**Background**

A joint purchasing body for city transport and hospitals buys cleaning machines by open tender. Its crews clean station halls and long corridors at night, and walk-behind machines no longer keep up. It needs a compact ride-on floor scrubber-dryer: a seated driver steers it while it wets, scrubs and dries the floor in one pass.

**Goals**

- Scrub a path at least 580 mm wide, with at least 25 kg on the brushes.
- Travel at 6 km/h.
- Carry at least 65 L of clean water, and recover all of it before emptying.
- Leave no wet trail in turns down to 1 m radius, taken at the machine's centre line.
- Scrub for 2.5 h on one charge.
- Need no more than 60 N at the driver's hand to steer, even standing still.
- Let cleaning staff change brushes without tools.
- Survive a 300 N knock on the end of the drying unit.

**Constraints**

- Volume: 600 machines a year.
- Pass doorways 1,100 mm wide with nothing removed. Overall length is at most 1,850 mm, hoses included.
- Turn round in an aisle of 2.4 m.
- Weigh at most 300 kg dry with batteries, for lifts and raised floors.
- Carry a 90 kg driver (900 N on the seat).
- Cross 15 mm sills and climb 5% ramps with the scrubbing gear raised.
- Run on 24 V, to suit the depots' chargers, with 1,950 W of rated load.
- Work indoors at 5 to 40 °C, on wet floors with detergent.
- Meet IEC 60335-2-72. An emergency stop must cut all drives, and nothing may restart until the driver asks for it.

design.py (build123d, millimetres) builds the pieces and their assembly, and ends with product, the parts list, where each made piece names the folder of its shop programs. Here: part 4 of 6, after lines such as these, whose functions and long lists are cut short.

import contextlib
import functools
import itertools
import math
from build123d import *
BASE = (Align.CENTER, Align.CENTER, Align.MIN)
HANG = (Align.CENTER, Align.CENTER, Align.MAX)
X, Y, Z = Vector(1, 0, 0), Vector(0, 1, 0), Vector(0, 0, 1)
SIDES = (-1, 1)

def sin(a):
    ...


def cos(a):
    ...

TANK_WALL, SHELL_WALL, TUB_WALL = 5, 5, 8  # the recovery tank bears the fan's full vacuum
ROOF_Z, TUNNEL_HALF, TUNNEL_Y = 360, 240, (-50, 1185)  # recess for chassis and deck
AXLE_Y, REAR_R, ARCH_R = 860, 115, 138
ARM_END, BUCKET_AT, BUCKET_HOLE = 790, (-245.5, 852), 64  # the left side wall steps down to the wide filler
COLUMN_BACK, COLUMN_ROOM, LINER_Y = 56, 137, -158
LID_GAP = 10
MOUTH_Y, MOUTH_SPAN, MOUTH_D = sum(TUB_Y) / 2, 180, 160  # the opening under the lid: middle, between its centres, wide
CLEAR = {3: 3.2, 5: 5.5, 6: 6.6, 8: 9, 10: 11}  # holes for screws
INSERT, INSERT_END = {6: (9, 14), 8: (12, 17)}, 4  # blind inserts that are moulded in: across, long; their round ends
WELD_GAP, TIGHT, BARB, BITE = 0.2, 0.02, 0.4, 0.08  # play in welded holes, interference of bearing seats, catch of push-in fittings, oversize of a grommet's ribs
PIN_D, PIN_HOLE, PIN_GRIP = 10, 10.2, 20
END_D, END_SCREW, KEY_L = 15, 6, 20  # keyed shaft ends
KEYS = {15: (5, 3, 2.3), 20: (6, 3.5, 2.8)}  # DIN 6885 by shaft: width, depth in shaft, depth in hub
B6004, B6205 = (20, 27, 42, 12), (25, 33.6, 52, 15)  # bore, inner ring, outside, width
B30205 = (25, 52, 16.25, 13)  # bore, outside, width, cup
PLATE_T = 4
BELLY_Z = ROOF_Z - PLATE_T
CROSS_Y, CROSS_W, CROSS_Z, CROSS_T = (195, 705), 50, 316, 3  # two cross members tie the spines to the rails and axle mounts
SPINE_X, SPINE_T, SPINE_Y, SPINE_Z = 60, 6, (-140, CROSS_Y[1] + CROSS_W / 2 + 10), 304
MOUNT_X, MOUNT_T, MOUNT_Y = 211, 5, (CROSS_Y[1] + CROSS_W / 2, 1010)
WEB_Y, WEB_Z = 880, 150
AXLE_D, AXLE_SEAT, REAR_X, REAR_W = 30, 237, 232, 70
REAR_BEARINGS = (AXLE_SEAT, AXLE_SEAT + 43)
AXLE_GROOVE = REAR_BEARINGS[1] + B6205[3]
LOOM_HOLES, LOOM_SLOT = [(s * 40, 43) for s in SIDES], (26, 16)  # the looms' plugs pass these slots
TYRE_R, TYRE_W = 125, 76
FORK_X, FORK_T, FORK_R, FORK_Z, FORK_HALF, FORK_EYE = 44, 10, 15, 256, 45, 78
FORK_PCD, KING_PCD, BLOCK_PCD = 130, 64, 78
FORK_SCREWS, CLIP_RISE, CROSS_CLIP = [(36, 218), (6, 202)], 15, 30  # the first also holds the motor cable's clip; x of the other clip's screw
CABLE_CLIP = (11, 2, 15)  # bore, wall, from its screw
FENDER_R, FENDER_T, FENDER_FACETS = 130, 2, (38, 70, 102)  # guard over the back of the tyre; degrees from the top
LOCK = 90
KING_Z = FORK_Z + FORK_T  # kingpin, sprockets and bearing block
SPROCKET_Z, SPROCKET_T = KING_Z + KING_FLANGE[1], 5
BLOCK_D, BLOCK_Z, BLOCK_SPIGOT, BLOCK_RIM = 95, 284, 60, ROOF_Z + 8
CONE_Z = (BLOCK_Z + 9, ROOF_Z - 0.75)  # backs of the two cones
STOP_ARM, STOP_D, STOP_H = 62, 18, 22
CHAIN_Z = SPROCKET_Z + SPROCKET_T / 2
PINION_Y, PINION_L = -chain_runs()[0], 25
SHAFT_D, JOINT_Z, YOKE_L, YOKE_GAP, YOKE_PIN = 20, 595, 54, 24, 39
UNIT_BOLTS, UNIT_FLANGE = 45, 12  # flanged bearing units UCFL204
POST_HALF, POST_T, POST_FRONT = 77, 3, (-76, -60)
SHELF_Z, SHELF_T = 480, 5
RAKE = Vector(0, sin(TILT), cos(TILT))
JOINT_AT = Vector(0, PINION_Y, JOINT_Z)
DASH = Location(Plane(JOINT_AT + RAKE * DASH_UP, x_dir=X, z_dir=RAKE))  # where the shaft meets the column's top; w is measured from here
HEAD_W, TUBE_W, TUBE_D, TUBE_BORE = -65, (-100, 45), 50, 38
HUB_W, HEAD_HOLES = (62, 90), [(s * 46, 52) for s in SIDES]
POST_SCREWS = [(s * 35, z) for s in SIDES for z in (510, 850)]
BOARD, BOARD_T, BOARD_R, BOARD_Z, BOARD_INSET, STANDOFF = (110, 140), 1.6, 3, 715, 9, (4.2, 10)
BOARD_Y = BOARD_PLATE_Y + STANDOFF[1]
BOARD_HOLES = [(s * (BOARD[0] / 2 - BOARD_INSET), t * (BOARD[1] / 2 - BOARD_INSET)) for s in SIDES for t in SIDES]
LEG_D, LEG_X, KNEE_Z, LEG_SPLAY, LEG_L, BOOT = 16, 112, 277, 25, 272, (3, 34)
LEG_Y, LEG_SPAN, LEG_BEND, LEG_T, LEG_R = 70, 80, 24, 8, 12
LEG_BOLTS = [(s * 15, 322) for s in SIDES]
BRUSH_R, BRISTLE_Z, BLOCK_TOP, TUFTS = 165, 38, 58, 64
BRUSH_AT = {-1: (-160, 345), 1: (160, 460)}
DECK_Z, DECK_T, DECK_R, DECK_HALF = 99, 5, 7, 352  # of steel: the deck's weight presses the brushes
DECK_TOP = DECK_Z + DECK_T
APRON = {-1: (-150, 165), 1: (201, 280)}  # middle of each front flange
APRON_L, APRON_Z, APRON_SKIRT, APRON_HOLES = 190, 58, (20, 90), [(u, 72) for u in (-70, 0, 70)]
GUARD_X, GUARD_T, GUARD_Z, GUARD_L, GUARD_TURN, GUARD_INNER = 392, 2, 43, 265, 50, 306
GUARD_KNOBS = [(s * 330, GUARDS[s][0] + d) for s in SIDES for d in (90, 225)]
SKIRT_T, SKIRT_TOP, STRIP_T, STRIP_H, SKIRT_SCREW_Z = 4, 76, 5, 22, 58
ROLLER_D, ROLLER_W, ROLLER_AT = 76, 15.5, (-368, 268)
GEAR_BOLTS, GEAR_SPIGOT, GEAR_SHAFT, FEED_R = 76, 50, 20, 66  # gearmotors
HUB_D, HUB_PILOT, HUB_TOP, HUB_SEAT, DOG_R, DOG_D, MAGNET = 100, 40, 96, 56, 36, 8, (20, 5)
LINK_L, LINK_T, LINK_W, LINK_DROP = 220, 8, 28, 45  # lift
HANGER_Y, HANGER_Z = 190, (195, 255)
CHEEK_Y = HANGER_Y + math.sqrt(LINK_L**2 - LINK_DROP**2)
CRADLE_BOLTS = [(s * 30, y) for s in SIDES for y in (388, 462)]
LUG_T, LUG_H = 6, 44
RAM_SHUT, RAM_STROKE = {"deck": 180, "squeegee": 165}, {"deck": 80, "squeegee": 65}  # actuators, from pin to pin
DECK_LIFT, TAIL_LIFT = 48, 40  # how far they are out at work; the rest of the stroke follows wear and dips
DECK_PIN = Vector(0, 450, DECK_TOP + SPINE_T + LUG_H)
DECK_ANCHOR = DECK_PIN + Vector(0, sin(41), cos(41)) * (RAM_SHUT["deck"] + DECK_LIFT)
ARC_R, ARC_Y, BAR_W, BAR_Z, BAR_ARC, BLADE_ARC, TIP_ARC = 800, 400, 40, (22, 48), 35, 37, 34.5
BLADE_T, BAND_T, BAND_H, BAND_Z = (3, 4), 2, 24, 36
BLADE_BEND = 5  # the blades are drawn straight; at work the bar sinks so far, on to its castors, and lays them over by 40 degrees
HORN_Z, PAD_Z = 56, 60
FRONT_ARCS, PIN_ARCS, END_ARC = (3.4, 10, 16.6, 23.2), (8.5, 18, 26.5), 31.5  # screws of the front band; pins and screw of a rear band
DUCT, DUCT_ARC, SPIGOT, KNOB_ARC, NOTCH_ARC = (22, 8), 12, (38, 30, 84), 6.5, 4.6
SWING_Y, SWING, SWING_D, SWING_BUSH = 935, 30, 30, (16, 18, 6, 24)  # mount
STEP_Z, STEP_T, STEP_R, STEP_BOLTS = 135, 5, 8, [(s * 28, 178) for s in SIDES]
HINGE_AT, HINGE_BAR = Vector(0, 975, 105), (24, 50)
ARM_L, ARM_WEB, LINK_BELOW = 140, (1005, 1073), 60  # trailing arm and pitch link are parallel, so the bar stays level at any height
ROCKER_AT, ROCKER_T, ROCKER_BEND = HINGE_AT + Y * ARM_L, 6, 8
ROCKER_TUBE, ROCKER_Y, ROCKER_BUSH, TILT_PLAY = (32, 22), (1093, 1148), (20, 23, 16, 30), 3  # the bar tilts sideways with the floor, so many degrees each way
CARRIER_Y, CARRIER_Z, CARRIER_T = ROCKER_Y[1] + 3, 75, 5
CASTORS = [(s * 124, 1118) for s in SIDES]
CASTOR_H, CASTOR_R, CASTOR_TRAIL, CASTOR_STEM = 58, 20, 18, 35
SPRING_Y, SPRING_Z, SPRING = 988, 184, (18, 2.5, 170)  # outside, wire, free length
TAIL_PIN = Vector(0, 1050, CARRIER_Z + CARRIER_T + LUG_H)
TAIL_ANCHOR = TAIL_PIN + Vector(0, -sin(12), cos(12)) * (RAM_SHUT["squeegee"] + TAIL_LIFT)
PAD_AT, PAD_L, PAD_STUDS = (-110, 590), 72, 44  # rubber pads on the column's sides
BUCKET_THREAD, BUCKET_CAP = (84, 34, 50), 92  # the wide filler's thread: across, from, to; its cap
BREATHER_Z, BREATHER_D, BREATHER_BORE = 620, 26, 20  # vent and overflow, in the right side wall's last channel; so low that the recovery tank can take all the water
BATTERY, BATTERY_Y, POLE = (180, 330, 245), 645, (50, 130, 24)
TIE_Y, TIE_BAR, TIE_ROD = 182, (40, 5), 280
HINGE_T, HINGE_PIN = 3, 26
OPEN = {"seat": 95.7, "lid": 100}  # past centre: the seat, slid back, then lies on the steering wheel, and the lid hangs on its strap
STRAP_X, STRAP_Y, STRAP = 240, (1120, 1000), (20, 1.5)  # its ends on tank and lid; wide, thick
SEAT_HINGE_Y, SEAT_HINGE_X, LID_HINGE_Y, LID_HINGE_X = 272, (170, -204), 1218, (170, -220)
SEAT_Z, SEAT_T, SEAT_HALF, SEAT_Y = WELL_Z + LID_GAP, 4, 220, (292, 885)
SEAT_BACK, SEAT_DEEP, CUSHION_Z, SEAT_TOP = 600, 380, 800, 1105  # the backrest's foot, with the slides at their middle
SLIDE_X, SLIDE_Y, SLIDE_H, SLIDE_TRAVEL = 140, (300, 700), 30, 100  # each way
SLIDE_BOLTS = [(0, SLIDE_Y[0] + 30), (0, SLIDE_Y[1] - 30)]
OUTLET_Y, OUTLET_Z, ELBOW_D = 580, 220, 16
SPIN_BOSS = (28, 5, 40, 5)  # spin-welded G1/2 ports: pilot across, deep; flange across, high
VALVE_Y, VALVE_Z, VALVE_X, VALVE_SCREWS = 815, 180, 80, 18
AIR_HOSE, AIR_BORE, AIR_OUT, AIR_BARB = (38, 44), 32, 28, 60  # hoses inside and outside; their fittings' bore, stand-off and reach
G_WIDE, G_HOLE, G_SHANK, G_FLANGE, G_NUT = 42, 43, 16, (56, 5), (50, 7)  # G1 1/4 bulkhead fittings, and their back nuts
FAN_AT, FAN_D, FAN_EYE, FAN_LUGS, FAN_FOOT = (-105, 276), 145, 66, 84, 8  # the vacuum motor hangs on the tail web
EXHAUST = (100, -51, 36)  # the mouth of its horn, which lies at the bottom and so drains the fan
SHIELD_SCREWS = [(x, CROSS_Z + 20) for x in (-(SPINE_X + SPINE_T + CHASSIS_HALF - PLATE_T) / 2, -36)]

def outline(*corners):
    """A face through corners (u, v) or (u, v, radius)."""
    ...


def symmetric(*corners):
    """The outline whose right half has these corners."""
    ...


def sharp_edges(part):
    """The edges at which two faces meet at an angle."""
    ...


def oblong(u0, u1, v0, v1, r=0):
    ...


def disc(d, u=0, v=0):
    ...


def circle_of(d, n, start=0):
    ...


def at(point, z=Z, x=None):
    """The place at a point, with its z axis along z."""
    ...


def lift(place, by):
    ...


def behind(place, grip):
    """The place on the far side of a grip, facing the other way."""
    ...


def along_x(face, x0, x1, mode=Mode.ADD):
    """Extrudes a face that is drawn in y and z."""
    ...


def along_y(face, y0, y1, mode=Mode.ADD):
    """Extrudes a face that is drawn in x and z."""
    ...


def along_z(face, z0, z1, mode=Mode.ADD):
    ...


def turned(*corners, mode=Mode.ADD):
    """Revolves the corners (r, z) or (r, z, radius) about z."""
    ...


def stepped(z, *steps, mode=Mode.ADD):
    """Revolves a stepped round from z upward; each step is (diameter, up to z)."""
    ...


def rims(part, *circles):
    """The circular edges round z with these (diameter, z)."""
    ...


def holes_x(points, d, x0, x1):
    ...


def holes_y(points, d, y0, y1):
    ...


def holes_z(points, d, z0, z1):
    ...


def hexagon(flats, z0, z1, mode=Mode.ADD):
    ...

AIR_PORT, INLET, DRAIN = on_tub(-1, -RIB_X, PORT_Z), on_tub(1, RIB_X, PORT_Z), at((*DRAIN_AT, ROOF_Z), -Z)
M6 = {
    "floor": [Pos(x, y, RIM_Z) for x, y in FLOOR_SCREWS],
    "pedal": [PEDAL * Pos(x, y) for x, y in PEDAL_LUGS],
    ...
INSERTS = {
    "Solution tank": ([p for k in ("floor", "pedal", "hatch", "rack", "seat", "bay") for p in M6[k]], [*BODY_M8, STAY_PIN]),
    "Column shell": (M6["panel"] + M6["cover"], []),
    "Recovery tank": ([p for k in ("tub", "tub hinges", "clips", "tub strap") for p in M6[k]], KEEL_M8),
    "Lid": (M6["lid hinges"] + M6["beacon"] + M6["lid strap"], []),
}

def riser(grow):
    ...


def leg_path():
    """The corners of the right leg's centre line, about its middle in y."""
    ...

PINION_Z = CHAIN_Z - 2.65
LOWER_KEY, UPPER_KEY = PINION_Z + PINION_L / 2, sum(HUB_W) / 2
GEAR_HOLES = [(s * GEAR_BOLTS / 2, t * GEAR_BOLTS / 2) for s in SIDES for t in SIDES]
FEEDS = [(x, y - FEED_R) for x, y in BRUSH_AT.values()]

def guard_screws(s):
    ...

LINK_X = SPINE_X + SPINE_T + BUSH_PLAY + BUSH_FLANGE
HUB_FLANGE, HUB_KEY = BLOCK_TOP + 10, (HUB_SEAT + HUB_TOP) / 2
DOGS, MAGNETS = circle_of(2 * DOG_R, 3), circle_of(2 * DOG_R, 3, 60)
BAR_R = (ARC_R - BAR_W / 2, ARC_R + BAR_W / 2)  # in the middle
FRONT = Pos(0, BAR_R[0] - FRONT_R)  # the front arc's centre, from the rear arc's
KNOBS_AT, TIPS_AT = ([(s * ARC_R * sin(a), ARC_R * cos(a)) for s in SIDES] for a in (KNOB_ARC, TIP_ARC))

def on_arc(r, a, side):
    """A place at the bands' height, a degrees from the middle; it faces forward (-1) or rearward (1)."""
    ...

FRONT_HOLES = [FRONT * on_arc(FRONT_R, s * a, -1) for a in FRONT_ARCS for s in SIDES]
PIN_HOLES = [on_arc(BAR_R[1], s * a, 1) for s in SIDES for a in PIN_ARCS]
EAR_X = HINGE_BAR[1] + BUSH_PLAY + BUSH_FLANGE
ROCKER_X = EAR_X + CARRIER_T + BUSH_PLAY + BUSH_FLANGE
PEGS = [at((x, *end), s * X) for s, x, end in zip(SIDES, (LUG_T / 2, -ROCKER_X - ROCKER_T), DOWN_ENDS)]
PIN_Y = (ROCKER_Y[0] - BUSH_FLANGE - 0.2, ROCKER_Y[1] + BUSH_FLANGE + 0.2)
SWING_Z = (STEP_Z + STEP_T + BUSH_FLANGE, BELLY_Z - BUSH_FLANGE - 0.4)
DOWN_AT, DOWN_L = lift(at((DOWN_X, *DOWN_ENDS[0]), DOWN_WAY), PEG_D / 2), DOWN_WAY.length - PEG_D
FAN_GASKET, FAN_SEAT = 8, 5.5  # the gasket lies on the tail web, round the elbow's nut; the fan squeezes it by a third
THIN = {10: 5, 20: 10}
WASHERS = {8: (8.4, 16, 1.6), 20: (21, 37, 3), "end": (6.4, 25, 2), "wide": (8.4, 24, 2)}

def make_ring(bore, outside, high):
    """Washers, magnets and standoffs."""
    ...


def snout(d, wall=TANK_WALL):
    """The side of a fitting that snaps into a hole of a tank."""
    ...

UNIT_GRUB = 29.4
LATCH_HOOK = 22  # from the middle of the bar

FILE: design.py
def make_riser_grommet():
    with BuildPart() as grommet:
        for grow, z0, z1 in ((3, ROOF_Z, ROOF_Z + 2), (0, BELLY_Z - 0.3, ROOF_Z), (0.7, BELLY_Z - 2, BELLY_Z - 0.3)):
            along_z(riser(grow), z0, z1)
        along_z(riser(-2), BELLY_Z - 2, ROOF_Z + 2, Mode.SUBTRACT)
    return grommet.part


def make_cable_clip():
    bore, t, reach = CABLE_CLIP
    with BuildPart() as clip:
        along_z(oblong(-6, 6, -reach, 7, 2), 0, t)
        along_x(disc(bore + 2 * t - 0.4, -reach, bore / 2 + t), -5, 5)
        holes_x([(-reach, bore / 2 + t)], bore, -6, 6)
        holes_z([(0, 0)], CLEAR[6], 0, t)
    return clip.part


def make_battery():
    (wide, long, high), (x, y, tall) = BATTERY, POLE
    with BuildPart() as battery:
        along_z(oblong(-wide / 2, wide / 2, -long / 2, long / 2, 8), 0, high)
        for s in SIDES:
            along_z(disc(18, x, s * y), high, high + tall)
    return battery.part


SEAT_SEAM, RAIL_HEAD, RAIL_PEG = 92, (24, 14, 20), 470  # a rail's head: wide, from, to; the peg that ends the travel


def rail_section(play=0):
    wide, low, high = RAIL_HEAD
    return symmetric((wide / 2 - 3 + play, 0), (wide / 2 - 3 + play, low - play), (wide / 2 + play, low - play), (wide / 2 + play, high + play))


def make_seat_rail():
    """Its balls and the teeth of its latch aren't drawn."""
    with BuildPart() as rail:
        along_y(rail_section(), *SLIDE_Y)
        along_z(oblong(-4, 4, RAIL_PEG - 5, RAIL_PEG + 5), RAIL_HEAD[2], RAIL_HEAD[2] + 5)
        holes_z(SLIDE_BOLTS, 8, 0, 16)
    return rail.part


def make_seat():
    """Cushion and back on two runners; their rails stand on z = 0."""
    y, front, floor = SEAT_BACK, SEAT_BACK - SEAT_DEEP, SEAT_Z + SEAT_T
    foot, top = SLIDE_H + 10, SEAT_TOP - floor
    with BuildPart(mode=Mode.PRIVATE) as back:
        along_x(outline((y - 6, foot), (y + 88, foot), (y + 120, top), (y + 50, top), (y + 10, 190, 300)), -220, 220)
        along_y(symmetric((197, foot), (179, 240, 400), (141, top, 44)), y - 80, y + 140, Mode.INTERSECT)
        fillet(sharp_edges(back.part), 16)
        for s in SIDES:  # seams of the cover
            along_x(outline((y - 18, foot), (y - 3, foot), (y + 13, 190, 300), (y + 53, top), (y - 18, top)), s * (SEAT_SEAM - 2), s * (SEAT_SEAM + 2), Mode.SUBTRACT)
    with BuildPart() as seat:
        along_z(symmetric((216, front, 60), (210, y + 72, 30)), SLIDE_H, CUSHION_Z - floor)
        fillet(seat.edges().group_by(Axis.Z)[-1], 26)
        add(back.part)
        for x in (-SLIDE_X, SLIDE_X):  # runners
            along_z(oblong(x - 16, x + 16, front + 60, y + 60, 3), 8, SLIDE_H)
            along_y(rail_section(0.05).moved(Pos(x, 0)), front, y + 72, Mode.SUBTRACT)
            along_z(oblong(x - 5, x + 5, RAIL_PEG - 5 - SLIDE_TRAVEL, RAIL_PEG + 5 + SLIDE_TRAVEL), 8, RAIL_HEAD[2] + 6, Mode.SUBTRACT)
        along_z(oblong(SLIDE_X - 26, SLIDE_X - 14, front - 12, front + 90, 5), SLIDE_H - 8, SLIDE_H - 3)  # the latch's lever
    return seat.part


# ---------------------------------------------------------------- Bought units: water and air

HOSE_BORE, G_HALF, G_DEEP = 13, 21, 12  # G1/2 ports
ELBOW_OUT, OUTLET_OUT, BARB_L = 17, 15, 30


def barb(place, length=BARB_L):
    with BuildPart(mode=Mode.PRIVATE) as tail:
        stepped(0, (HOSE_BORE, length - 8), (HOSE_BORE + 1.5, length - 5), (HOSE_BORE - 1, length))
    with Locations(place):
        add(tail.part)


def make_breather():
    """Its splash flap is left out."""
    r, bore = BREATHER_D / 2, BREATHER_BORE / 2
    with BuildPart() as breather:
        turned((bore, -10), *snout(BREATHER_D), (r + 4, 0), (r + 4, 4, 2), (bore, 4))
    return breather.part


def make_tank_elbow():
    """It is pushed into the deck at z = 0; its barb points along +x."""
    with BuildPart() as elbow:
        turned((0, -10), *snout(ELBOW_D), (12, 0), (12, 4), (8.5, 4), (8.5, ELBOW_OUT + 9), (0, ELBOW_OUT + 9))
        barb(at((0, 0, ELBOW_OUT), X))
        holes_z([(0, 0)], 9, -10, ELBOW_OUT + 4.6)
        holes_z([(0, 0)], ELBOW_D - 3, -10, 0)
        holes_x([(0, ELBOW_OUT)], 9, 0, BARB_L)
    return elbow.part


def make_tank_boss():
    """Its flange is spun on to the tank until the two melt together; the wall's thickness doesn't count."""
    pilot, deep, flange, high = SPIN_BOSS
    with BuildPart() as boss:
        stepped(-deep, (pilot - WELD_GAP, 0), (flange, high))
        chamfer(rims(boss.part, (pilot - WELD_GAP, -deep), (flange, high)), 1)
        holes_z([(0, 0)], G_HALF, -deep, high)
    return boss.part


def make_outlet_elbow():
    """It seals on a boss at z = 0, and swivels on its nipple; its barb points along +x."""
    with BuildPart() as elbow:
        stepped(-G_DEEP, (G_HALF, 0), (17, OUTLET_OUT + 8))
        hexagon(27, 0, 6)
        barb(at((0, 0, OUTLET_OUT), X))
        holes_z([(0, 0)], 11, -G_DEEP, OUTLET_OUT + 5)
        holes_x([(0, OUTLET_OUT)], 9, 0, BARB_L)
    return elbow.part


def make_drain_plug():
    with BuildPart() as plug:
        stepped(-G_DEEP, (G_HALF, 0), (30, 4))
        along_z(oblong(-3, 3, -17, 17, 2), 4, 14)
    return plug.part


BRANCHES = (17, 41)


def make_manifold():
    with BuildPart() as manifold:
        stepped(-G_DEEP, (G_HALF, 0), (18, BRANCHES[1] + 10))
        hexagon(24, 0, 6)
        for z in BRANCHES:
            barb(at((0, 0, z), X))
        holes_z([(0, 0)], 11, -G_DEEP, BRANCHES[1] + 6)
        holes_x([(0, z) for z in BRANCHES], 9, 0, BARB_L)
    return manifold.part


INLINE_L, COIL_L = 60, 62


def inline_body(male):
    """The body of a valve or filter in the water line, which runs along z."""
    stepped(-G_DEEP * male, *[(G_HALF, 0)] * male, (30, INLINE_L))
    for z in (0, INLINE_L - 10):
        hexagon(30, z, z + 10)


def inline_ports(male):
    holes_z([(0, 0)], 12, -G_DEEP, INLINE_L)
    holes_z([(0, 0)], G_HALF, INLINE_L - G_DEEP - 2, INLINE_L)
    if not male:
        holes_z([(0, 0)], G_HALF, 0, G_DEEP + 2)


def make_shut_off_valve():
    with BuildPart() as valve:
        inline_body(True)
        along_y(disc(14, 0, INLINE_L / 2), -30, 0)
        along_y(oblong(-6, 6, 4, INLINE_L - 4, 5), -40, -30)
        inline_ports(True)
    return valve.part


def make_filter():
    with BuildPart() as strainer:
        inline_body(True)
        along_y(disc(38, 0, INLINE_L / 2), -78, 0)
        fillet(strainer.edges().group_by(Axis.Y)[0], 10)
        inline_ports(True)
    return strainer.part


def make_solenoid_valve():
    """Its foot lies toward -x."""
    reach = WEB_Y - VALVE_Y
    with BuildPart() as valve:
        inline_body(False)
        along_x(oblong(-18, 18, 12, INLINE_L - 12, 6), 0, COIL_L)
        along_x(oblong(-8, 8, 16, INLINE_L - 16), -reach, 0)
        along_x(oblong(-10, 10, 4, INLINE_L - 4, 4), -reach, 8 - reach)
        holes_x([(0, INLINE_L / 2 + s * VALVE_SCREWS) for s in SIDES], 5, -reach, 8 - reach)
        inline_ports(False)
    return valve.part


def make_filler_neck():
    with BuildPart() as neck:
        turned((15, -10), *snout(34), (19.5, 0), (19.5, 3, 1), (15, 3))
    return neck.part


def make_filler_cap():
    with BuildPart() as cap:
        turned((0, -8), (15, -8), (15, 3), (18, 3), (18, 8, 2), (0, 8))
        along_z(oblong(-3, 3, -15, 15, 2), 8, 14)
    return cap.part


def make_bucket_neck():
    """It is spun on to the tank, and its rim stands above the overflow."""
    (d, ledge, top), r = BUCKET_THREAD, (BUCKET_HOLE - WELD_GAP) / 2
    with BuildPart() as neck:
        turned((r - 3, -5), (r, -5), (r, 0), (r + 4, 0), (r + 4, 18), (d / 2, ledge - 6), (d / 2, top), (d / 2 - 4, top), (d / 2 - 4, ledge), (d / 2 - 7, ledge), (r - 3, 18))
    return neck.part


def make_bucket_cap():
    d, low, top = BUCKET_THREAD
    with BuildPart() as cap:
        turned((d / 2, low), (BUCKET_CAP / 2, low), (BUCKET_CAP / 2, top + 4, 3), (0, top + 4), (0, top), (d / 2, top))
        holes_z(circle_of(BUCKET_CAP + 5, 18), 8, low, top + 4)  # grip
    return cap.part


def make_fill_strainer():
    """Its mesh is drawn as slots."""
    (d, ledge, _), r, floor, t = BUCKET_THREAD, BUCKET_HOLE / 2 - 4, -60, 1.5
    with BuildPart() as cup:
        turned((0, floor), (r, floor), (r, 18), (d / 2 - 8, ledge), (d / 2 - 4.2, ledge), (d / 2 - 4.2, ledge + 2), (d / 2 - 9, ledge + 2), (r - t, 18), (r - t, floor + t), (0, floor + t))
        with PolarLocations(r, 20):
            with Locations((0, 0, floor + 4)):
                Box(8, 3, -floor - 10, align=BASE, mode=Mode.SUBTRACT)
    return cup.part


def make_fill_coupling():
    with BuildPart() as coupling:
        turned((0, 12), (8, 12), (8, -G_DEEP), (G_HALF / 2, -G_DEEP), (G_HALF / 2, 0), (19, 0), (18, 3, 1), (13, 7), (12, 19, 3), (0, 19))
    return coupling.part


def make_side_pad():
    with BuildPart() as pad:
        along_z(oblong(-PAD_L / 2, PAD_L / 2, -13, 13, 8), 0, 5)
        fillet(pad.edges().group_by(Axis.Z)[-1], 2)
        with BuildPart(mode=Mode.PRIVATE) as stud:
            turned((0, -10), *snout(6), (0, 0))
        with GridLocations(PAD_STUDS, 0, 2, 1):
            add(stud.part)
    return pad.part


def bulkhead(barb_at, length):
    """A G1 1/4 shank, a flange with its sealing washer, and a barb for the wide hose."""
    d = AIR_HOSE[0]
    stepped(-G_SHANK, (G_WIDE, 0), G_FLANGE)
    with BuildPart(mode=Mode.PRIVATE) as tail:
        stepped(0, (d, length - 12), (d + 1.5, length - 8), (d - 1, length))
    with Locations(barb_at):
        add(tail.part)


def make_hose_elbow():
    """The wall's outside is z = 0; its barb points along +x."""
    top = AIR_OUT + AIR_HOSE[0] / 2 + 2
    with BuildPart() as elbow:
        bulkhead(at((0, 0, AIR_OUT), X), AIR_BARB)
        stepped(0, (AIR_HOSE[0] + 2, top))
        holes_z([(0, 0)], AIR_BORE, -G_SHANK, top - 4)
        holes_x([(0, AIR_OUT)], AIR_BORE - 1, 0, AIR_BARB)
    return elbow.part


DRAIN_OUT = 40


def make_drain_tail():
    with BuildPart() as tail:
        bulkhead(Location(), DRAIN_OUT)
        holes_z([(0, 0)], AIR_BORE, -G_SHANK, DRAIN_OUT)
    return tail.part


def make_back_nut():
    flats, high = G_NUT
    with BuildPart() as nut:
        hexagon(flats, 0, high)
        holes_z([(0, 0)], G_WIDE, 0, high)
    return nut.part


CUFF_GRIP, CUFF_BEND, CUFF_LEAN, CUFF_LEG = 28, 34, 45, 30
CUFF_END = at((0, CUFF_BEND * (1 - cos(CUFF_LEAN)), CUFF_BEND * sin(CUFF_LEAN)), (0, sin(CUFF_LEAN), cos(CUFF_LEAN))) * Pos(0, 0, CUFF_LEG)


def make_suction_cuff():
    """The end of the suction hose, with its worm-drive clip; the spigot's top is z = 0."""
    bore, d = AIR_HOSE
    section = disc(d + 2) - disc(bore)
    with BuildPart() as cuff:
        extrude(section, CUFF_GRIP, dir=-Z)
        revolve(section, Axis((0, CUFF_BEND, 0), -X), CUFF_LEAN)
        extrude(CUFF_END * section, -CUFF_LEG)
        with Locations((0, 0, 4 - CUFF_GRIP)):
            add(make_ring(d + 2, d + 4, 12))
        along_x(disc(10, d / 2 + 6, 10 - CUFF_GRIP), -12, 12)
    return cuff.part


CUFF_OFF = 28


def make_drain_cuff():
    """The end of the drain hose, with its plug and its hanger."""
    with BuildPart() as cuff:
        along_y(disc(AIR_HOSE[1] + 6, 0, CUFF_OFF), -100, -30)
        along_y(disc(AIR_HOSE[1] + 10, 0, CUFF_OFF), -30, -16)
        along_z(oblong(-12, 12, -70, 12, 8), 0, 4)
        holes_z([(0, 0)], CLEAR[6], 0, 4)
    return cuff.part


def make_tube_clip():
    with BuildPart() as clip:
        along_y(disc(22, 0, 12), -26, -12)
        along_z(oblong(-8, 8, -26, 9, 4), 0, 3)
        holes_y([(0, 12)], 18, -30, 0)
        holes_z([(0, 0)], CLEAR[6], 0, 4)
    return clip.part


def make_mouth_seal():
    """A soft hollow section, drawn free and solid. The lid rests on nothing else, and the vacuum draws it down."""
    r, high = MOUTH_D / 2, LID_GAP + 2.5
    section = Plane.XZ * outline((r - 3, -TUB_WALL - 5), *snout(MOUTH_D, TUB_WALL), (r + 10, 0), (r + 10, high, 4), (r - 3, high, 4))
    with BuildPart() as seal:
        for s in SIDES:
            start = Pos(s * MOUTH_SPAN / 2, 0) * Rot(0, 0, -90 * s) * section
            revolve(start, Axis((s * MOUTH_SPAN / 2, 0, 0), Z), 180)
            extrude(start, MOUTH_SPAN, dir=-s * X)
    return seal.part


def make_lid_strap():
    """It lies folded under the lid, and is taut when that is open."""
    (wide, t), (low, high), pin = STRAP, STRAP_Y, Vector(0, LID_HINGE_Y, HINGE_PIN)
    taut = ((Vector(0, high, LID_GAP) - pin).rotate(Axis.X, -OPEN["lid"]) + pin - Vector(0, low, 0)).length
    rise = (LID_GAP - t) / 2
    out, inner = (rise + t) / 2 - 0.05, (rise - t) / 2 - 0.05
    front, rear = ((low + high) / 2 + s * (taut - low + high + 4 * out - math.pi * rise) / 4 for s in SIDES)
    with BuildPart() as strap:
        along_x(outline(
            (low + 9, 0), (front, 0, out), (front, rise + t, out), (rear - t, rise + t, inner), (rear - t, 2 * rise, inner), (high - 9, 2 * rise),
            (high - 9, LID_GAP), (rear, LID_GAP, out), (rear, rise, out), (front + t, rise, inner), (front + t, t, inner), (low + 9, t)), -wide / 2, wide / 2)
        holes_z([(0, low)], CLEAR[6], 0, t)
        holes_z([(0, high)], CLEAR[6], LID_GAP - t, LID_GAP)
    return strap.part


BASKET_OFF, CAGE_OFF = 56, 42


def stub(off):
    """It pushes into an elbow's bore, which lies so far toward -y."""
    along_y(disc(AIR_BORE + 5), -off, 0)
    along_y(disc(AIR_BORE + 2 * TIGHT), -off - 12, -off)


def make_basket():
    r, top, floor, wall = 50, 24, -110, 1.5
    with BuildPart() as basket:
        turned((0, floor), (r - 4, floor), (r, top), (0, top))
        stub(BASKET_OFF)
        turned((0, floor + wall), (r - 4 - wall, floor + wall), (r - wall, top), (0, top), mode=Mode.SUBTRACT)
        holes_y([(0, 0)], AIR_BORE - 3, -BASKET_OFF - 12, 0)
        holes_z(circle_of(66, 10) + circle_of(28, 4), 14, floor, floor + wall)
    return basket.part


CAGE_L, BALL_D, BALL_SEAT = 130, 56, (40, 22)  # the seat's bore, and its depth: the ball shuts it while the water is 40 below the inlet


def make_float_cage():
    room, (bore, deep), top = BALL_D / 2 + 1, BALL_SEAT, AIR_BORE / 2 + 4
    r = room + 4
    with BuildPart() as cage:
        turned((0, -CAGE_L), (r, -CAGE_L), (r, 2 - deep), (bore / 2 + 2, 2 - deep), (bore / 2 + 2, top), (0, top))
        stub(CAGE_OFF)
        stepped(3 - CAGE_L, (2 * room, -deep), (bore, top - 2), mode=Mode.SUBTRACT)
        holes_y([(0, 0)], AIR_BORE - 3, -CAGE_OFF - 12, 0)
        with PolarLocations(r, 6):
            with Locations((0, 0, -deep - 4)):
                Box(16, 22, CAGE_L - deep - 13, align=HANG, mode=Mode.SUBTRACT)
    return cage.part


def make_float_screen():
    """It is pushed over the cage, and keeps lint and foam from the fan. Its mesh is drawn as slots."""
    bore, high = BALL_D + 10, CAGE_L - BALL_SEAT[1]
    with BuildPart() as screen:
        with Locations((0, 0, -CAGE_L)):
            add(make_ring(bore - 2 * TIGHT, bore + 3, high))
        with PolarLocations(bore / 2, 48):
            with Locations((0, 0, 8 - CAGE_L)):
                Box(8, 2.5, high - 14, align=BASE, mode=Mode.SUBTRACT)
    return screen.part


def make_float_ball():
    with BuildPart() as ball:
        Sphere(BALL_D / 2)
    return ball.part


def make_vacuum_motor():
    """The wet air leaves by the horn, toward +x; the motor draws its own cooling air at its far end."""
    low, r, eye, (mouth, *horn) = FAN_SEAT, FAN_D / 2, FAN_EYE / 2, EXHAUST
    with BuildPart() as motor:
        turned((0, low), (r, low, 3), (r, 62, 6), (r - 10, 66), (r - 10, 78, 4), (44, 80), (44, 138, 10), (20, 142), (20, 152, 3), (0, 152))
        along_x(disc(AIR_HOSE[0], *horn), 0, mouth)
        turned((0, low), (0, 100), (5.05, 100), (5.05, 60), (r - 2, 60, 4), (r - 2, 2 * low), (eye, 2 * low), (eye, low), mode=Mode.SUBTRACT)
        holes_x([horn], AIR_HOSE[0] - 3, 0, mouth)
        holes_z(circle_of(56, 8), 8, 130, 145)
        for a in (-90, 30, 150):  # feet
            with Locations(Rot(0, 0, a)):
                with BuildPart(mode=Mode.PRIVATE) as foot:
                    along_y(outline((r - 3, 0), (FAN_LUGS + 8, 0), (FAN_LUGS + 8, FAN_FOOT), (r + 3, FAN_FOOT), (r + 3, 30), (r - 3, 30)), -10, 10)
                    holes_z([(FAN_LUGS, 0)], 6, 0, FAN_FOOT)
                add(foot.part)
    return motor.part


def make_muffler():
    """Its cuff is clamped on the horn, whose mouth is z = 0. Its end is shut, and the air seeps out through the lined shell, drawn as slots."""
    (bore, cuff), d, long, grip = AIR_HOSE, 60, 130, 20
    with BuildPart() as muffler:
        stepped(-grip, (cuff, 4 - grip), (cuff + 2, -6), (cuff, 0), (d, long))
        stepped(-grip, (bore, 2), (d - 4, long - 2), mode=Mode.SUBTRACT)
        with PolarLocations(d / 2, 16):
            with Locations((0, 0, 10)):
                Box(8, 5, long - 20, align=BASE, mode=Mode.SUBTRACT)
    return muffler.part


def make_impeller():
    """Two stages on the motor's shaft."""
    with BuildPart() as impeller:
        stepped(18, (10, 99.9))
        for z in (20, 46):
            along_z(disc(124), z, z + 1)
            with PolarLocations(42, 9):
                with Locations(Pos(0, 0, z) * Rot(0, 0, 40)):
                    Box(44, 1, 8, align=HANG)
    return impeller.part


# ---------------------------------------------------------------- Assembly, in the order of work

AT, BODIES, JOINS, STEPS, JOINTS, LOOPS, STOPS = {}, {"frame": []}, [], [[]], [], [], []
HOME = Location()
BOARD_AT = at((0, BOARD_Y, BOARD_Z), Y, -X)
TIES = [Pos(0, BATTERY_Y + s * TIE_Y, 0) for s in SIDES]


def copy_of(piece, place, body):
    AT.setdefault(piece, []).append(place)
    name = f"{piece}-{len(AT[piece])}"
    BODIES.setdefault(body, []).append(name)
    return name


def step(names, way, travel, path=None, **how):
    """Like copies that come the same way share a step; a path leads from the piece's place outward."""
    if path:
        return STEPS[-1].append({"put": names, "path": [list(move) for move in path]})
    way = [round(v, 5) for v in Vector(way).normalized()]
    last = STEPS[-1][-1] if STEPS[-1] else {}
    if how.pop("share", False) and last.get("from") == way and last["put"][0].rpartition("-")[0] == names[0].rpartition("-")[0]:
        last["put"] += names
    else:
        STEPS[-1].append({"put": names, "from": way, "travel": travel, **how})


def put(piece, places, body="frame", way=None, travel=40, join=None, to=None, **how):
    """Fits copies of a piece, each from its own +z unless a way is given, and joins them to a copy."""
    names = []
    for place in places if isinstance(places, list) else [places]:
        names.append(copy_of(piece, place, body))
        step(names[-1:], place.z_axis.direction if way is None else way, travel, share=len(names) > 1, **how)
        if join:
            JOINS.append([names[-1], to, join])
    return names[-1]


def unit(*parts, way=None, travel=40, path=None):
    """Fits the parts (piece, place, body) of a bought unit together."""
    names = [copy_of(*part) for part in parts]
    step(names[:], parts[0][1].z_axis.direction if way is None else way, travel, path)
    return names


@contextlib.contextmanager
def aside(name, way=None, travel=None, path=None):
    """What is fitted here is built up on the bench, and then goes in as one."""
    STEPS.append([])
    yield
    steps = STEPS.pop()
    steps[0] = {"put": steps[0]["put"]}
    STEPS[-1] += [{"group": name, "steps": steps}]
    step(["@" + name], way, travel, path)


def joint(name, on, point, axis, kind="hinge", moves=None, **more):
    JOINTS.append({"name": name, "type": kind, "on": on, "moves": moves or name, "at": list(point), "axis": list(axis), **more})


def loop(one, other, point, axis):
    LOOPS.append({"between": [one, other], "at": list(point), "axis": list(axis)})


def bolted(bolt, d, places, grip, body="frame", path=None):
    put(bolt, places, body)
    put(f"Lock nut M{d}", [behind(p, grip) for p in places], body, travel=20, path=path)


def screwed(key, grip, body="frame", screw="Button screw M6x12"):
    """Screws into the inserts of a moulding."""
    put(screw, [lift(p, grip) for p in M6[key]], body, travel=16)


def through_slots(key, grip):
    screwed(key, grip, screw="Flange screw M6x12")


def with_inserts(name, body="frame"):
    """The inserts are bolted into the mould, and the powder is poured in and melts round them."""
    STEPS[-1].append({"put": [copy_of(f"Insert M{d}", place, body) for d, places in zip(INSERT, INSERTS[name]) for place in places]})
    shell = copy_of(name, HOME, body)
    STEPS[-1].append({"put": [shell], "in_place": "poured"})
    return shell


def ball_bearing(size, place, inner, outer, way=None):
    return unit((f"Bearing {size} outer ring", place, outer), (f"Bearing {size} inner ring", place, inner), way=way, travel=30)


def key_in(place, d, z, body):
    return put(f"Key {KEYS[d][0]}x{KEY_L}", place * at((d / 2 - KEYS[d][1], 0, z), X, Z), body, travel=10)


def end_screw(place, body):
    put("End washer", place, body, travel=25)
    put("Bolt M6x16", lift(place, WASHERS["end"][2]), body)


def circlip(d, place, body, shaft):
    put(f"Circlip {d}", lift(place, 0.05), body, travel=60, join="snap", to=shaft)


def side_name(s):
    return "left" if s < 0 else "right"


def pinned(point, body, path):
    head = at(point - X * PIN_GRIP / 2, -X, Y)
    shaft = put("Clevis pin", head, body, path=[X * -28, *path])
    put("E-clip", lift(head, -PIN_GRIP - 1.33), body, way=-Y, travel=14, join="snap", to=shaft)


def actuator(name, piece, on, anchor, pin, lifted, out, path, pin_path):
    place, case, rod = at(anchor, pin - anchor), f"{name} actuator", f"{name} rod"
    unit((f"{piece} case", place, case), (f"{piece} rod", lift(place, out), rod), path=[place.y_axis.direction * math.copysign(40, place.y_axis.direction.Y), *path])
    pinned(anchor, case, pin_path)
    pinned(pin, rod, pin_path)
    joint(case, on, anchor, X)
    joint(f"{name} lift", case, pin, (anchor - pin).normalized(), "slide", rod, range=[out - RAM_STROKE[name], out])
    loop(rod, lifted, pin, X)


def build_chassis():
    plate = put("Chassis plate", HOME)
    STEPS[0][0] = {"put": [plate]}
    spines = [put("Spine", Pos(x, 0, 0), way=-Z, join="weld", to=plate) for x in (-SPINE_X - SPINE_T, SPINE_X)]
    middle = put("Pivot plate", HOME, way=-Z, travel=200, join="weld", to=plate)
    JOINS.extend([middle, spine, "weld"] for spine in spines)
    put("Anchor tab", Pos(DECK_ANCHOR), way=-Z, join="weld", to=plate)
    for y in CROSS_Y:
        tie = put("Cross tie", Pos(0, y), way=-Z, travel=200, join="weld", to=plate)
        outriggers = [put("Outrigger", Pos(-s * SHIELD_SCREWS[0][0], y), way=-Z, travel=200, join="weld", to=plate) for s in SIDES]
        JOINS.extend([channel, spine, "weld"] for spine, outrigger in zip(spines, outriggers) for channel in (tie, outrigger))
    mounts = [put("Axle mount", Pos(x, 0, 0), way=-Z, join="weld", to=plate) for x in (-MOUNT_X - MOUNT_T, MOUNT_X)]
    JOINS.extend([mount, outrigger, "weld"] for mount, outrigger in zip(mounts, outriggers))
    web = put("Tail web", Pos(0, WEB_Y, 0), way=-Z, travel=280, join="weld", to=plate)
    axle = put("Rear axle", at((0, AXLE_Y, REAR_R), X), travel=540)
    JOINS.extend([mount, other, "weld"] for mount in mounts for other in (web, axle))
    with aside("post", Z, 40):
        post = put("Steering post", HOME, join="weld", to=plate)
        put("Clinch nut M6", [at((x, COLUMN_BACK - POST_T, z), -Y) for x, z in POST_SCREWS], travel=10, join="press", to=post)
        with aside("board plate", -Y, 40):
            carrier = put("Board plate", lift(BOARD_AT, -STANDOFF[1]), join="weld", to=post)
            put("Standoff", [BOARD_AT * Pos(x, y, -STANDOFF[1]) for x, y in BOARD_HOLES], way=-Y, join="press", to=carrier)
        put("Bearing shelf", Pos(0, PINION_Y, SHELF_Z), way=-Y, travel=60, join="weld", to=post)
        head = put("Head plate", lift(DASH, HEAD_W), join="weld", to=post)
        put("Column tube", DASH, travel=60, join="weld", to=head)
    put("Riser grommet", HOME, join="snap", to=plate)
    put("Loom grommet", [Pos(x, y, ROOF_Z) for x, y in LOOM_HOLES], path=[Z * 60, Y * -260], join="press", to=plate)
    put("Loom grommet", [DASH * Pos(x, v, HEAD_W + SHELF_T) for x, v in HEAD_HOLES], join="press", to=head)
    put("Tie rod", [lift(p, BELLY_Z - 10 + TIE_ROD) for p in TIES])
    put("Nut M8", [p * at((0, 0, BELLY_Z), -Z) for p in TIES], travel=14)
    for s in SIDES:
        body, hub = f"{side_name(s)} wheel", at((s * REAR_X, AXLE_Y, REAR_R), s * X)
        with aside(body, s * X, 80):
            centre, _ = unit(("Rear wheel centre", hub, body), ("Rear tyre", hub, body))
            for x, way in zip(REAR_BEARINGS, (-s * X, s * X)):
                outer, _ = ball_bearing(6205, lift(hub, x - REAR_X), "frame", body, way)
                JOINS.append([outer, centre, "press"])
        circlip(B6205[0], lift(hub, AXLE_GROOVE - REAR_X), "frame", axle)
        put("Wheel cap", lift(hub, REAR_W), body, join="press", to=centre)
        joint(body, "frame", hub.position, X)
    for s in SIDES:
        place = Pos(0, LEG_Y, 0) * Rot(0, 0, 90 - 90 * s)
        toe = leg_path()[2:4]
        with aside(f"{side_name(s)} leg", s * X, 60):
            flange = put("Leg flange", place)
            leg = put("Anti-tip leg", place, way=-Z, join="weld", to=flange)
            boot = place * at((toe[0] + toe[1]) / 2, (-sin(LEG_SPLAY), 0, cos(LEG_SPLAY)))
            put("Leg boot", boot, way=-boot.z_axis.direction, travel=80, join="glue", to=leg)
        bolted("Bolt M10x30", 10, [place * at((SPINE_X + SPINE_T + LEG_T, y, z), X) for y, z in LEG_BOLTS], LEG_T + SPINE_T)
    for angle, spine in zip((-LOCK, LOCK), spines):
        STOPS.append({"joint": "steering", "at": angle, "between": ["Stop sleeve-1", spine]})

MOTOR_CLIPS = (at((CROSS_CLIP, CROSS_Y[0], CROSS_Z), -Z, Y), at((FORK_X + FORK_T + FENDER_T, *FORK_SCREWS[0]), X, (0, -cos(CLIP_RISE), -sin(CLIP_RISE))))


def build_steering():
    wide = B30205[2]
    put("Cable clip", MOTOR_CLIPS[0])
    put("Button screw M6x12", lift(MOTOR_CLIPS[0], CABLE_CLIP[1]))
    with aside("bearing block", -Z, 40):
        block = put("Bearing block", HOME)
        for place in (at((0, 0, CONE_Z[0] + wide), -Z), Pos(0, 0, CONE_Z[1] - wide)):
            cup, _ = unit(("Bearing 30205 cup", place, "frame"), ("Bearing 30205 cone", place, "steering"))
            JOINS.append([cup, block, "press"])
        put("Shaft seal", Pos(0, 0, BLOCK_Z + 1), way=-Z, join="press", to=block)
    put("Cap screw M8x25", [Pos(x, y, ROOF_Z) for x, y in circle_of(BLOCK_PCD, 4, 45)])
    with aside("drive", -Z, 130):
        put("Wheel fork", HOME, "steering")
        put("Kingpin", HOME, "steering")
        put("Steering sprocket", Pos(0, 0, SPROCKET_Z), "steering", travel=130)
        top = SPROCKET_Z + SPROCKET_T
        put("Bolt M8x20", [Pos(x, y, top) for x, y in circle_of(KING_PCD, 4, 45)], "steering")
        put("Stop sleeve", Pos(0, -STOP_ARM, top), "steering")
        put("Cap screw M10x40", Pos(0, -STOP_ARM, top + STOP_H), "steering", travel=50)
        put("Lock nut M10", at((0, -STOP_ARM, SPROCKET_Z), -Z), "steering")
        put("Tyre guard", HOME, "steering", way=X, travel=110)
        put("Cable clip", MOTOR_CLIPS[1], "steering")
        put("Button screw M6x12", [lift(MOTOR_CLIPS[1], CABLE_CLIP[1]), at((FORK_X + FORK_T + FENDER_T, *FORK_SCREWS[1]), X)], "steering")
        axis = at((0, 0, TYRE_R), X, Y)
        unit(("Drive motor", axis, "steering"), ("Drive wheel", axis, "drive wheel"), way=-X, travel=180)
        put("Bolt M8x20", [axis * Pos(x, y, FORK_X + FORK_T) for x, y in circle_of(FORK_PCD, 6)], "steering")
    put("Washer M20", Pos(0, 0, CONE_Z[1]), "steering")
    for k in range(2):  # one sets the bearings, and one locks it
        put("Thin nut M20", Pos(0, 0, CONE_Z[1] + WASHERS[20][2] + k * THIN[20]), "steering")
    put("Grease cap", Pos(0, 0, BLOCK_RIM), join="press", to=block)
    joint("steering", "frame", (0, 0, KING_Z), Z, range=[-LOCK, LOCK])
    joint("traction", "steering", (0, 0, TYRE_R), X, moves="drive wheel")

    put("Main board", BOARD_AT, travel=80)
    put("Button screw M3x6", [BOARD_AT * Pos(x, y, BOARD_T) for x, y in BOARD_HOLES], travel=80)

    line = Pos(0, PINION_Y, 0)
    units = [(lift(line, ROOF_Z), PLATE_T), (lift(line, SHELF_Z + SHELF_T), SHELF_T)]
    for place, t in units:
        unit(("Bearing unit housing", place, "frame"), ("Bearing unit ring", place, "lower shaft"))
        bolted("Bolt M10x30", 10, [place * Pos(s * UNIT_BOLTS, 0, UNIT_FLANGE) for s in SIDES], UNIT_FLANGE + t)
    lower = put("Lower shaft", line, "lower shaft", travel=260)
    put("Set screw", [place * at((0, -SHAFT_D / 2 - 5, UNIT_GRUB), -Y) for place, _ in units], "lower shaft", travel=10)
    key_in(line, END_D, LOWER_KEY, "lower shaft")
    put("Pinion", lift(line, PINION_Z), "lower shaft", way=-Z, travel=30)
    end_screw(line * at((0, 0, PINION_Z), -Z), "lower shaft")
    STEPS[-1].append({"put": [copy_of("Chain", Pos(0, 0, CHAIN_Z), "frame")], "in_place": "wound"})  # a joining link closes it, and the flange bearings' holes set its slack
    across = DASH.y_axis.direction
    yokes = (at(JOINT_AT), at(JOINT_AT, -RAKE, across))
    unit(("Joint yoke", yokes[0], "lower shaft"), ("Joint cross", at(JOINT_AT, RAKE), "joint cross"), ("Joint yoke", yokes[1], "steering wheel"))
    for w, way in ((TUBE_W[0], -RAKE), (TUBE_W[1] - B6004[3], RAKE)):
        outer, inner = ball_bearing(6004, lift(DASH, w), "steering wheel", "frame", way)
        JOINS.extend([[outer, "Column tube-1", "press"], [inner, "Upper shaft-1", "press"]])  # the shaft is a push fit, and the balls place the inner ring
    upper = put("Upper shaft", DASH, "steering wheel", travel=430)
    for yoke, body, shaft in zip(yokes, ("lower shaft", "steering wheel"), (lower, upper)):
        put("Spring pin 6x40", yoke * at((0, -20, -YOKE_PIN), Y), body, way=-yoke.y_axis.direction, travel=45, join="press", to=shaft)
    circlip(SHAFT_D, lift(DASH, TUBE_W[1]), "steering wheel", upper)
    joint("lower shaft", "frame", JOINT_AT, Z)
    joint("joint cross", "lower shaft", JOINT_AT, X)
    joint("steering wheel", "frame", lift(DASH, TUBE_W[1]).position, RAKE)
    loop("joint cross", "steering wheel", JOINT_AT + across * 14, across)


def roller(name, on, screw):
    """An idle roller on a shoulder screw."""
    put("Roller", lift(screw, 8), name)
    put("Shoulder screw 10x16", screw, on)
    joint(name, on, lift(screw, 8).position, Z)


def pivot(face, grip, body):
    """A shoulder screw in a plate, locked by a nut."""
    put("Shoulder screw 10x10", face, body, travel=28)
    put("Nut M8", behind(face, grip), body, travel=12)


def link_pivots(y, z, body):
    for s in SIDES:
        pivot(at((s * (SPINE_X + SPINE_T), y, z), s * X), SPINE_T, body)


FEED_ELBOWS = [at((x, y, DECK_TOP), Z, s * X) for s, (x, y) in zip(SIDES, FEEDS)]


def build_deck():
    way = Vector(0, CHEEK_Y - HANGER_Y, -LINK_DROP)
    with aside("deck", -Z, 160):
        plate = put("Deck plate", HOME, "deck")
        put("Clinch nut M8", [at((x, y, DECK_Z), -Z) for x, y in GUARD_KNOBS], "deck", join="press", to=plate)
        put("Tank elbow", FEED_ELBOWS, "deck", join="snap", to=plate)
        with aside("cradle", Z, 40):
            cradle = put("Cradle", HOME, "deck")
            put("Lift lug", Pos(DECK_PIN), "deck", join="weld", to=cradle)
        bolted("Bolt M8x25", 8, [Pos(x, y, DECK_TOP + SPINE_T) for x, y in CRADLE_BOLTS], SPINE_T + DECK_T, "deck")
        for z, body in zip(HANGER_Z, ("lower link", "upper link")):
            hanger = Vector(0, HANGER_Y, z)
            places = [at(hanger + X * s * (LINK_X + LINK_T / 2), -s * X, way) for s in SIDES]
            with aside(body, -Y, 60):
                web = put("Link web", at(hanger, X.cross(way)), body)
                links = [put("Link", place, body, way=s * X, join="weld", to=web) for s, place in zip(SIDES, places)]
                for link, place in zip(links, places):
                    put("Bush 10", [place * Pos(u, 0, LINK_T / 2) for u in (0, LINK_L)], body, travel=20, join="press", to=link)
            link_pivots(CHEEK_Y, z - LINK_DROP, "deck")
            joint(body, "frame", places[0].position, X)
            if z == HANGER_Z[0]:
                joint("deck", body, places[0].position + way, X)
            else:
                loop(body, "deck", places[0].position + way, X)
        for s, (x, y) in BRUSH_AT.items():
            body, axis = f"{side_name(s)} brush", Pos(x, y, 0)
            unit(("Gearmotor", lift(axis, DECK_TOP), "deck"), ("Gearmotor shaft", axis, body), travel=60)
            put("Bolt M8x16", [axis * at((u, v, DECK_Z), -Z) for u, v in GEAR_HOLES], "deck")
            key_in(axis, GEAR_SHAFT, HUB_KEY, body)
            with aside(f"{side_name(s)} hub", -Z, 50):
                hub = put("Brush hub", axis, body)
                put("Spring pin 8x20", [axis * Pos(u, v, HUB_FLANGE - 20) for u, v in DOGS], body, way=-Z, join="press", to=hub)
                put("Magnet", [axis * Pos(u, v, BLOCK_TOP) for u, v in MAGNETS], body, way=-Z, join="glue", to=hub)
            end_screw(axis * at((0, 0, HUB_SEAT), -Z), body)
            joint(body, "deck", (x, y, DECK_TOP), -s * Z)  # their front edges sweep the water to the middle
        for x, y in APRON.values():
            face = at((x, y + DECK_T, 0), Y, -X)
            put("Front skirt", face, "deck", way=-Z, travel=60)
            put("Front strip", lift(face, SKIRT_T), "deck", way=-Z, travel=70)
            put("Button screw M5x16", [behind(face * Pos(u, z), DECK_T) for u, z in APRON_HOLES], "deck")
    for z in HANGER_Z:
        link_pivots(HANGER_Y, z, "frame")
    actuator("deck", "Actuator", "frame", DECK_ANCHOR, DECK_PIN, "deck", DECK_LIFT, [Y * 25, Z * -6, Y * 170, Z * -400], [Z * -25, Y * 200, Z * -400])
    for s, (x, y) in BRUSH_AT.items():
        body = f"{side_name(s)} brush"
        ring, *_ = unit(*[(piece, Pos(x, y, 0), body) for piece in ("Brush ring", "Brush cushion", "Brush block", "Bristles")], way=-Z, travel=70)
        JOINS.extend([magnet, ring, "magnet"] for magnet in BODIES[body] if magnet.startswith("Magnet"))
    for s in SIDES:
        name = side_name(s).capitalize()
        with aside(f"{side_name(s)} guard", s * X, 200):
            put(f"{name} guard", HOME, "deck")
            put(f"{name} skirt", HOME, "deck", way=-Z, travel=80)
            put(f"{name} strip", HOME, "deck", way=-Z, travel=80)
            put("Button screw M5x12", guard_screws(s), "deck")
            if s < 0:
                screw = at((*ROLLER_AT, DECK_TOP), -Z)
                put("Roller", lift(screw, 8), "guard roller", way=(-1, -0.47, 0), travel=90)
                put("Shoulder screw 10x16", screw, "deck", travel=110)
                put("Lock nut M8", behind(screw, GUARD_T), "deck")
                joint("guard roller", "deck", lift(screw, 8).position, Z)
        put("Star knob", [Pos(x, y, DECK_TOP + GUARD_T) for x, y in GUARD_KNOBS if x * s > 0], "deck")


BAR = Pos(0, ARC_Y, 0)
SUCTION = BAR * Pos(0, ARC_R, SPIGOT[2])
FAN_ELBOW = at((FAN_AT[0], WEB_Y + PLATE_T, FAN_AT[1]), Y, Z)
TUB_ELBOWS = [port * Rot(0, 0, -90) for port in (AIR_PORT, INLET)]
CAGE, BASKET = (port * at(Z * -(G_SHANK + off), Y) for port, off in ((AIR_PORT, CAGE_OFF), (INLET, BASKET_OFF)))
VALVES = at((VALVE_X + INLINE_L / 2, VALVE_Y, VALVE_Z), -X, -Y)
MANIFOLDS = (lift(VALVES, 3 * INLINE_L), at(VALVES.position, X, -Y))  # in, out


def build_squeegee():
    put("Bush 16", at((0, SWING_Y, BELLY_Z), -Z), join="press", to="Chassis plate-1")
    with aside("swing", -Z, 40):
        post = put("Swing post", Pos(0, SWING_Y, 0), "swing")
        fin = put("Swing fin", HOME, "swing", way=Y, join="weld", to=post)
        bar = put("Hinge bar", at(HINGE_AT, X), "swing", travel=70, join="weld", to=fin)
        wings = put("Swing stop", HOME, "swing", way=-Y, travel=70, join="weld", to=bar)
        JOINS.append([wings, fin, "weld"])
        put("Spring peg", PEGS[0], "swing", join="weld", to=fin)
    with aside("swing step", path=[Z * -9, X * 110, Y * 200]):
        bracket = put("Swing step", HOME)
        put("Bush 16", Pos(0, SWING_Y, STEP_Z + STEP_T), join="press", to=bracket)
    bolted("Bolt M8x20", 8, [at((x, WEB_Y + PLATE_T + STEP_T, z), Y) for x, z in STEP_BOLTS], STEP_T + PLATE_T, path=[Y * -60, Z * -220])
    joint("swing", "frame", (0, SWING_Y, SWING_Z[0]), Z, range=[-SWING, SWING])
    STOPS.extend({"joint": "swing", "at": s * SWING, "between": [wings, "Rear axle-1"]} for s in SIDES)
    put("Centring spring", [at((s * LUG_T / 2, SPRING_Y, SPRING_Z), s * X) for s in SIDES], way=Y)
    with aside("trailing arm", -Z, 110):
        arm = put("Trailing arm", HOME, "trailing arm")
        put("Lift lug", Pos(TAIL_PIN), "trailing arm", join="weld", to=arm)
        put("Bush 10", [at(HINGE_AT + X * s * EAR_X, -s * X) for s in SIDES], "trailing arm", travel=20, join="press", to=arm)
    put("Shoulder screw 10x10", [at(HINGE_AT + X * s * HINGE_BAR[1], s * X) for s in SIDES], "swing")
    joint("trailing arm", "swing", HINGE_AT, X)
    actuator("squeegee", "Short actuator", "swing", TAIL_ANCHOR, TAIL_PIN, "trailing arm", TAIL_LIFT, [Y * 300], [Y * 300])
    axis, low = at(Z * ROCKER_AT.Z, Y), Z * -LINK_BELOW
    with aside("rocker", Y, 80):
        rocker = put("Rocker", HOME, "rocker")
        tube = put("Rocker tube", axis, "rocker", travel=70, join="weld", to=rocker)
        put("Lift lug", at(ROCKER_AT + low, -Z), "rocker", join="weld", to=tube)
        put("Spring peg", PEGS[1], "rocker", join="weld", to=rocker)
        put("Bush 10", [at(ROCKER_AT + X * s * ROCKER_X, -s * X) for s in SIDES], "rocker", travel=20, join="press", to=rocker)
        put("Bush 20", [at((0, y, ROCKER_AT.Z), s * Y) for s, y in zip(SIDES, ROCKER_Y)], "rocker", join="press", to=tube)
        with aside("carrier", Y, 80):
            carrier = put("Carrier", HOME, "carrier")
            put("Rocker pin", axis, "carrier", way=-Y, join="weld", to=carrier)
            for s, (x, y) in zip(SIDES, CASTORS):
                top, fork, wheel = Pos(x, y, BLADE_BEND + CASTOR_H), f"{side_name(s)} castor", f"{side_name(s)} castor wheel"
                axle = at((x, y + CASTOR_TRAIL, BLADE_BEND + CASTOR_R), X)
                with aside(fork, -Z, 40):
                    unit(("Castor head", top, "carrier"), ("Castor fork", top, fork), ("Castor wheel", axle, wheel))
                    put("Thin nut M10", Pos(x, y, CARRIER_Z - THIN[10]), "carrier")  # it sets the blades' bend, and lets the bar 7 lower as they wear
                put("Lock nut M10", Pos(x, y, CARRIER_Z + CARRIER_T), "carrier")
                joint(fork, "carrier", lift(top, -5).position, Z)
                joint(wheel, fork, axle.position, X)
        end_screw(at((0, PIN_Y[0], ROCKER_AT.Z), -Y), "carrier")
    for s in SIDES:
        pivot(at(ROCKER_AT + X * s * (EAR_X + CARRIER_T), s * X), CARRIER_T, "trailing arm")
    put("Pitch link", at(HINGE_AT + low, Y), "pitch link", way=-Z)
    for point in (HINGE_AT, ROCKER_AT):
        pinned(point + low, "pitch link", [Z * -60])
    put("Down spring", DOWN_AT, way=-DOWN_AT.y_axis.direction)
    joint("rocker", "trailing arm", ROCKER_AT, X)
    joint("pitch link", "swing", HINGE_AT + low, X)
    loop("pitch link", "rocker", ROCKER_AT + low, X)
    joint("carrier", "rocker", ROCKER_AT, Y, range=[-TILT_PLAY, TILT_PLAY], after={"squeegee lift": TAIL_LIFT}, holds_by="load")  # the floor sets it
    STOPS.extend({"joint": "carrier", "at": s * TILT_PLAY, "between": [carrier, rocker]} for s in SIDES)
    with aside("bar", -Z, 80):
        body = put("Squeegee body", BAR, "carrier")
        put("Front blade", BAR * FRONT, "carrier", way=-Y)
        over = Pos(0, 0, 2 * BAND_Z) * Rot(0, 180, 0)
        put("Front band", [BAR * FRONT * over, BAR * FRONT], "carrier", way=-Y)
        put("Button screw M6x16", [BAR * lift(p, BLADE_T[0] + BAND_T) for p in FRONT_HOLES], "carrier")
        put("Rear blade", BAR, "carrier", way=Y)
        outer = BAR_R[1] + BLADE_T[1] + BAND_T
        with aside("catch band", Y, 40):
            band = put("Rear band", BAR * over, "carrier")
            put("Latch catch", BAR * on_arc(outer, -math.degrees((LATCH_HOOK + 11) / outer), 1) * Pos(-13, 0), "carrier", join="weld", to=band)
        with aside("latch band", Y, 40):
            band = put("Rear band", BAR, "carrier")
            put("Latch", BAR * on_arc(outer, math.degrees(27 / outer), 1) * Pos(27, 0), "carrier", join="weld", to=band)
        put("Button screw M6x16", [BAR * on_arc(outer, s * END_ARC, 1) for s in SIDES], "carrier")
        put("Spring pin 6x20", [BAR * lift(p, -12) for p in PIN_HOLES], "carrier", join="press", to=body)
        for s, (x, y) in zip(SIDES, TIPS_AT):
            roller(f"{side_name(s)} tip roller", "carrier", BAR * Pos(x, y, PAD_Z))
    seats = [BAR * Pos(x, y, CARRIER_Z + CARRIER_T) for x, y in KNOBS_AT]
    put("Washer M8", seats, "carrier")
    put("Star knob", [lift(p, WASHERS[8][2]) for p in seats], "carrier")
    put("Suction cuff", SUCTION, "carrier", join="clamp", to=body)


def through_wall(piece, place, wall, **how):
    """A bulkhead fitting from outside, and its nut from inside."""
    fitting = put(piece, place)
    put("Back nut", behind(place, wall), **how)
    return fitting
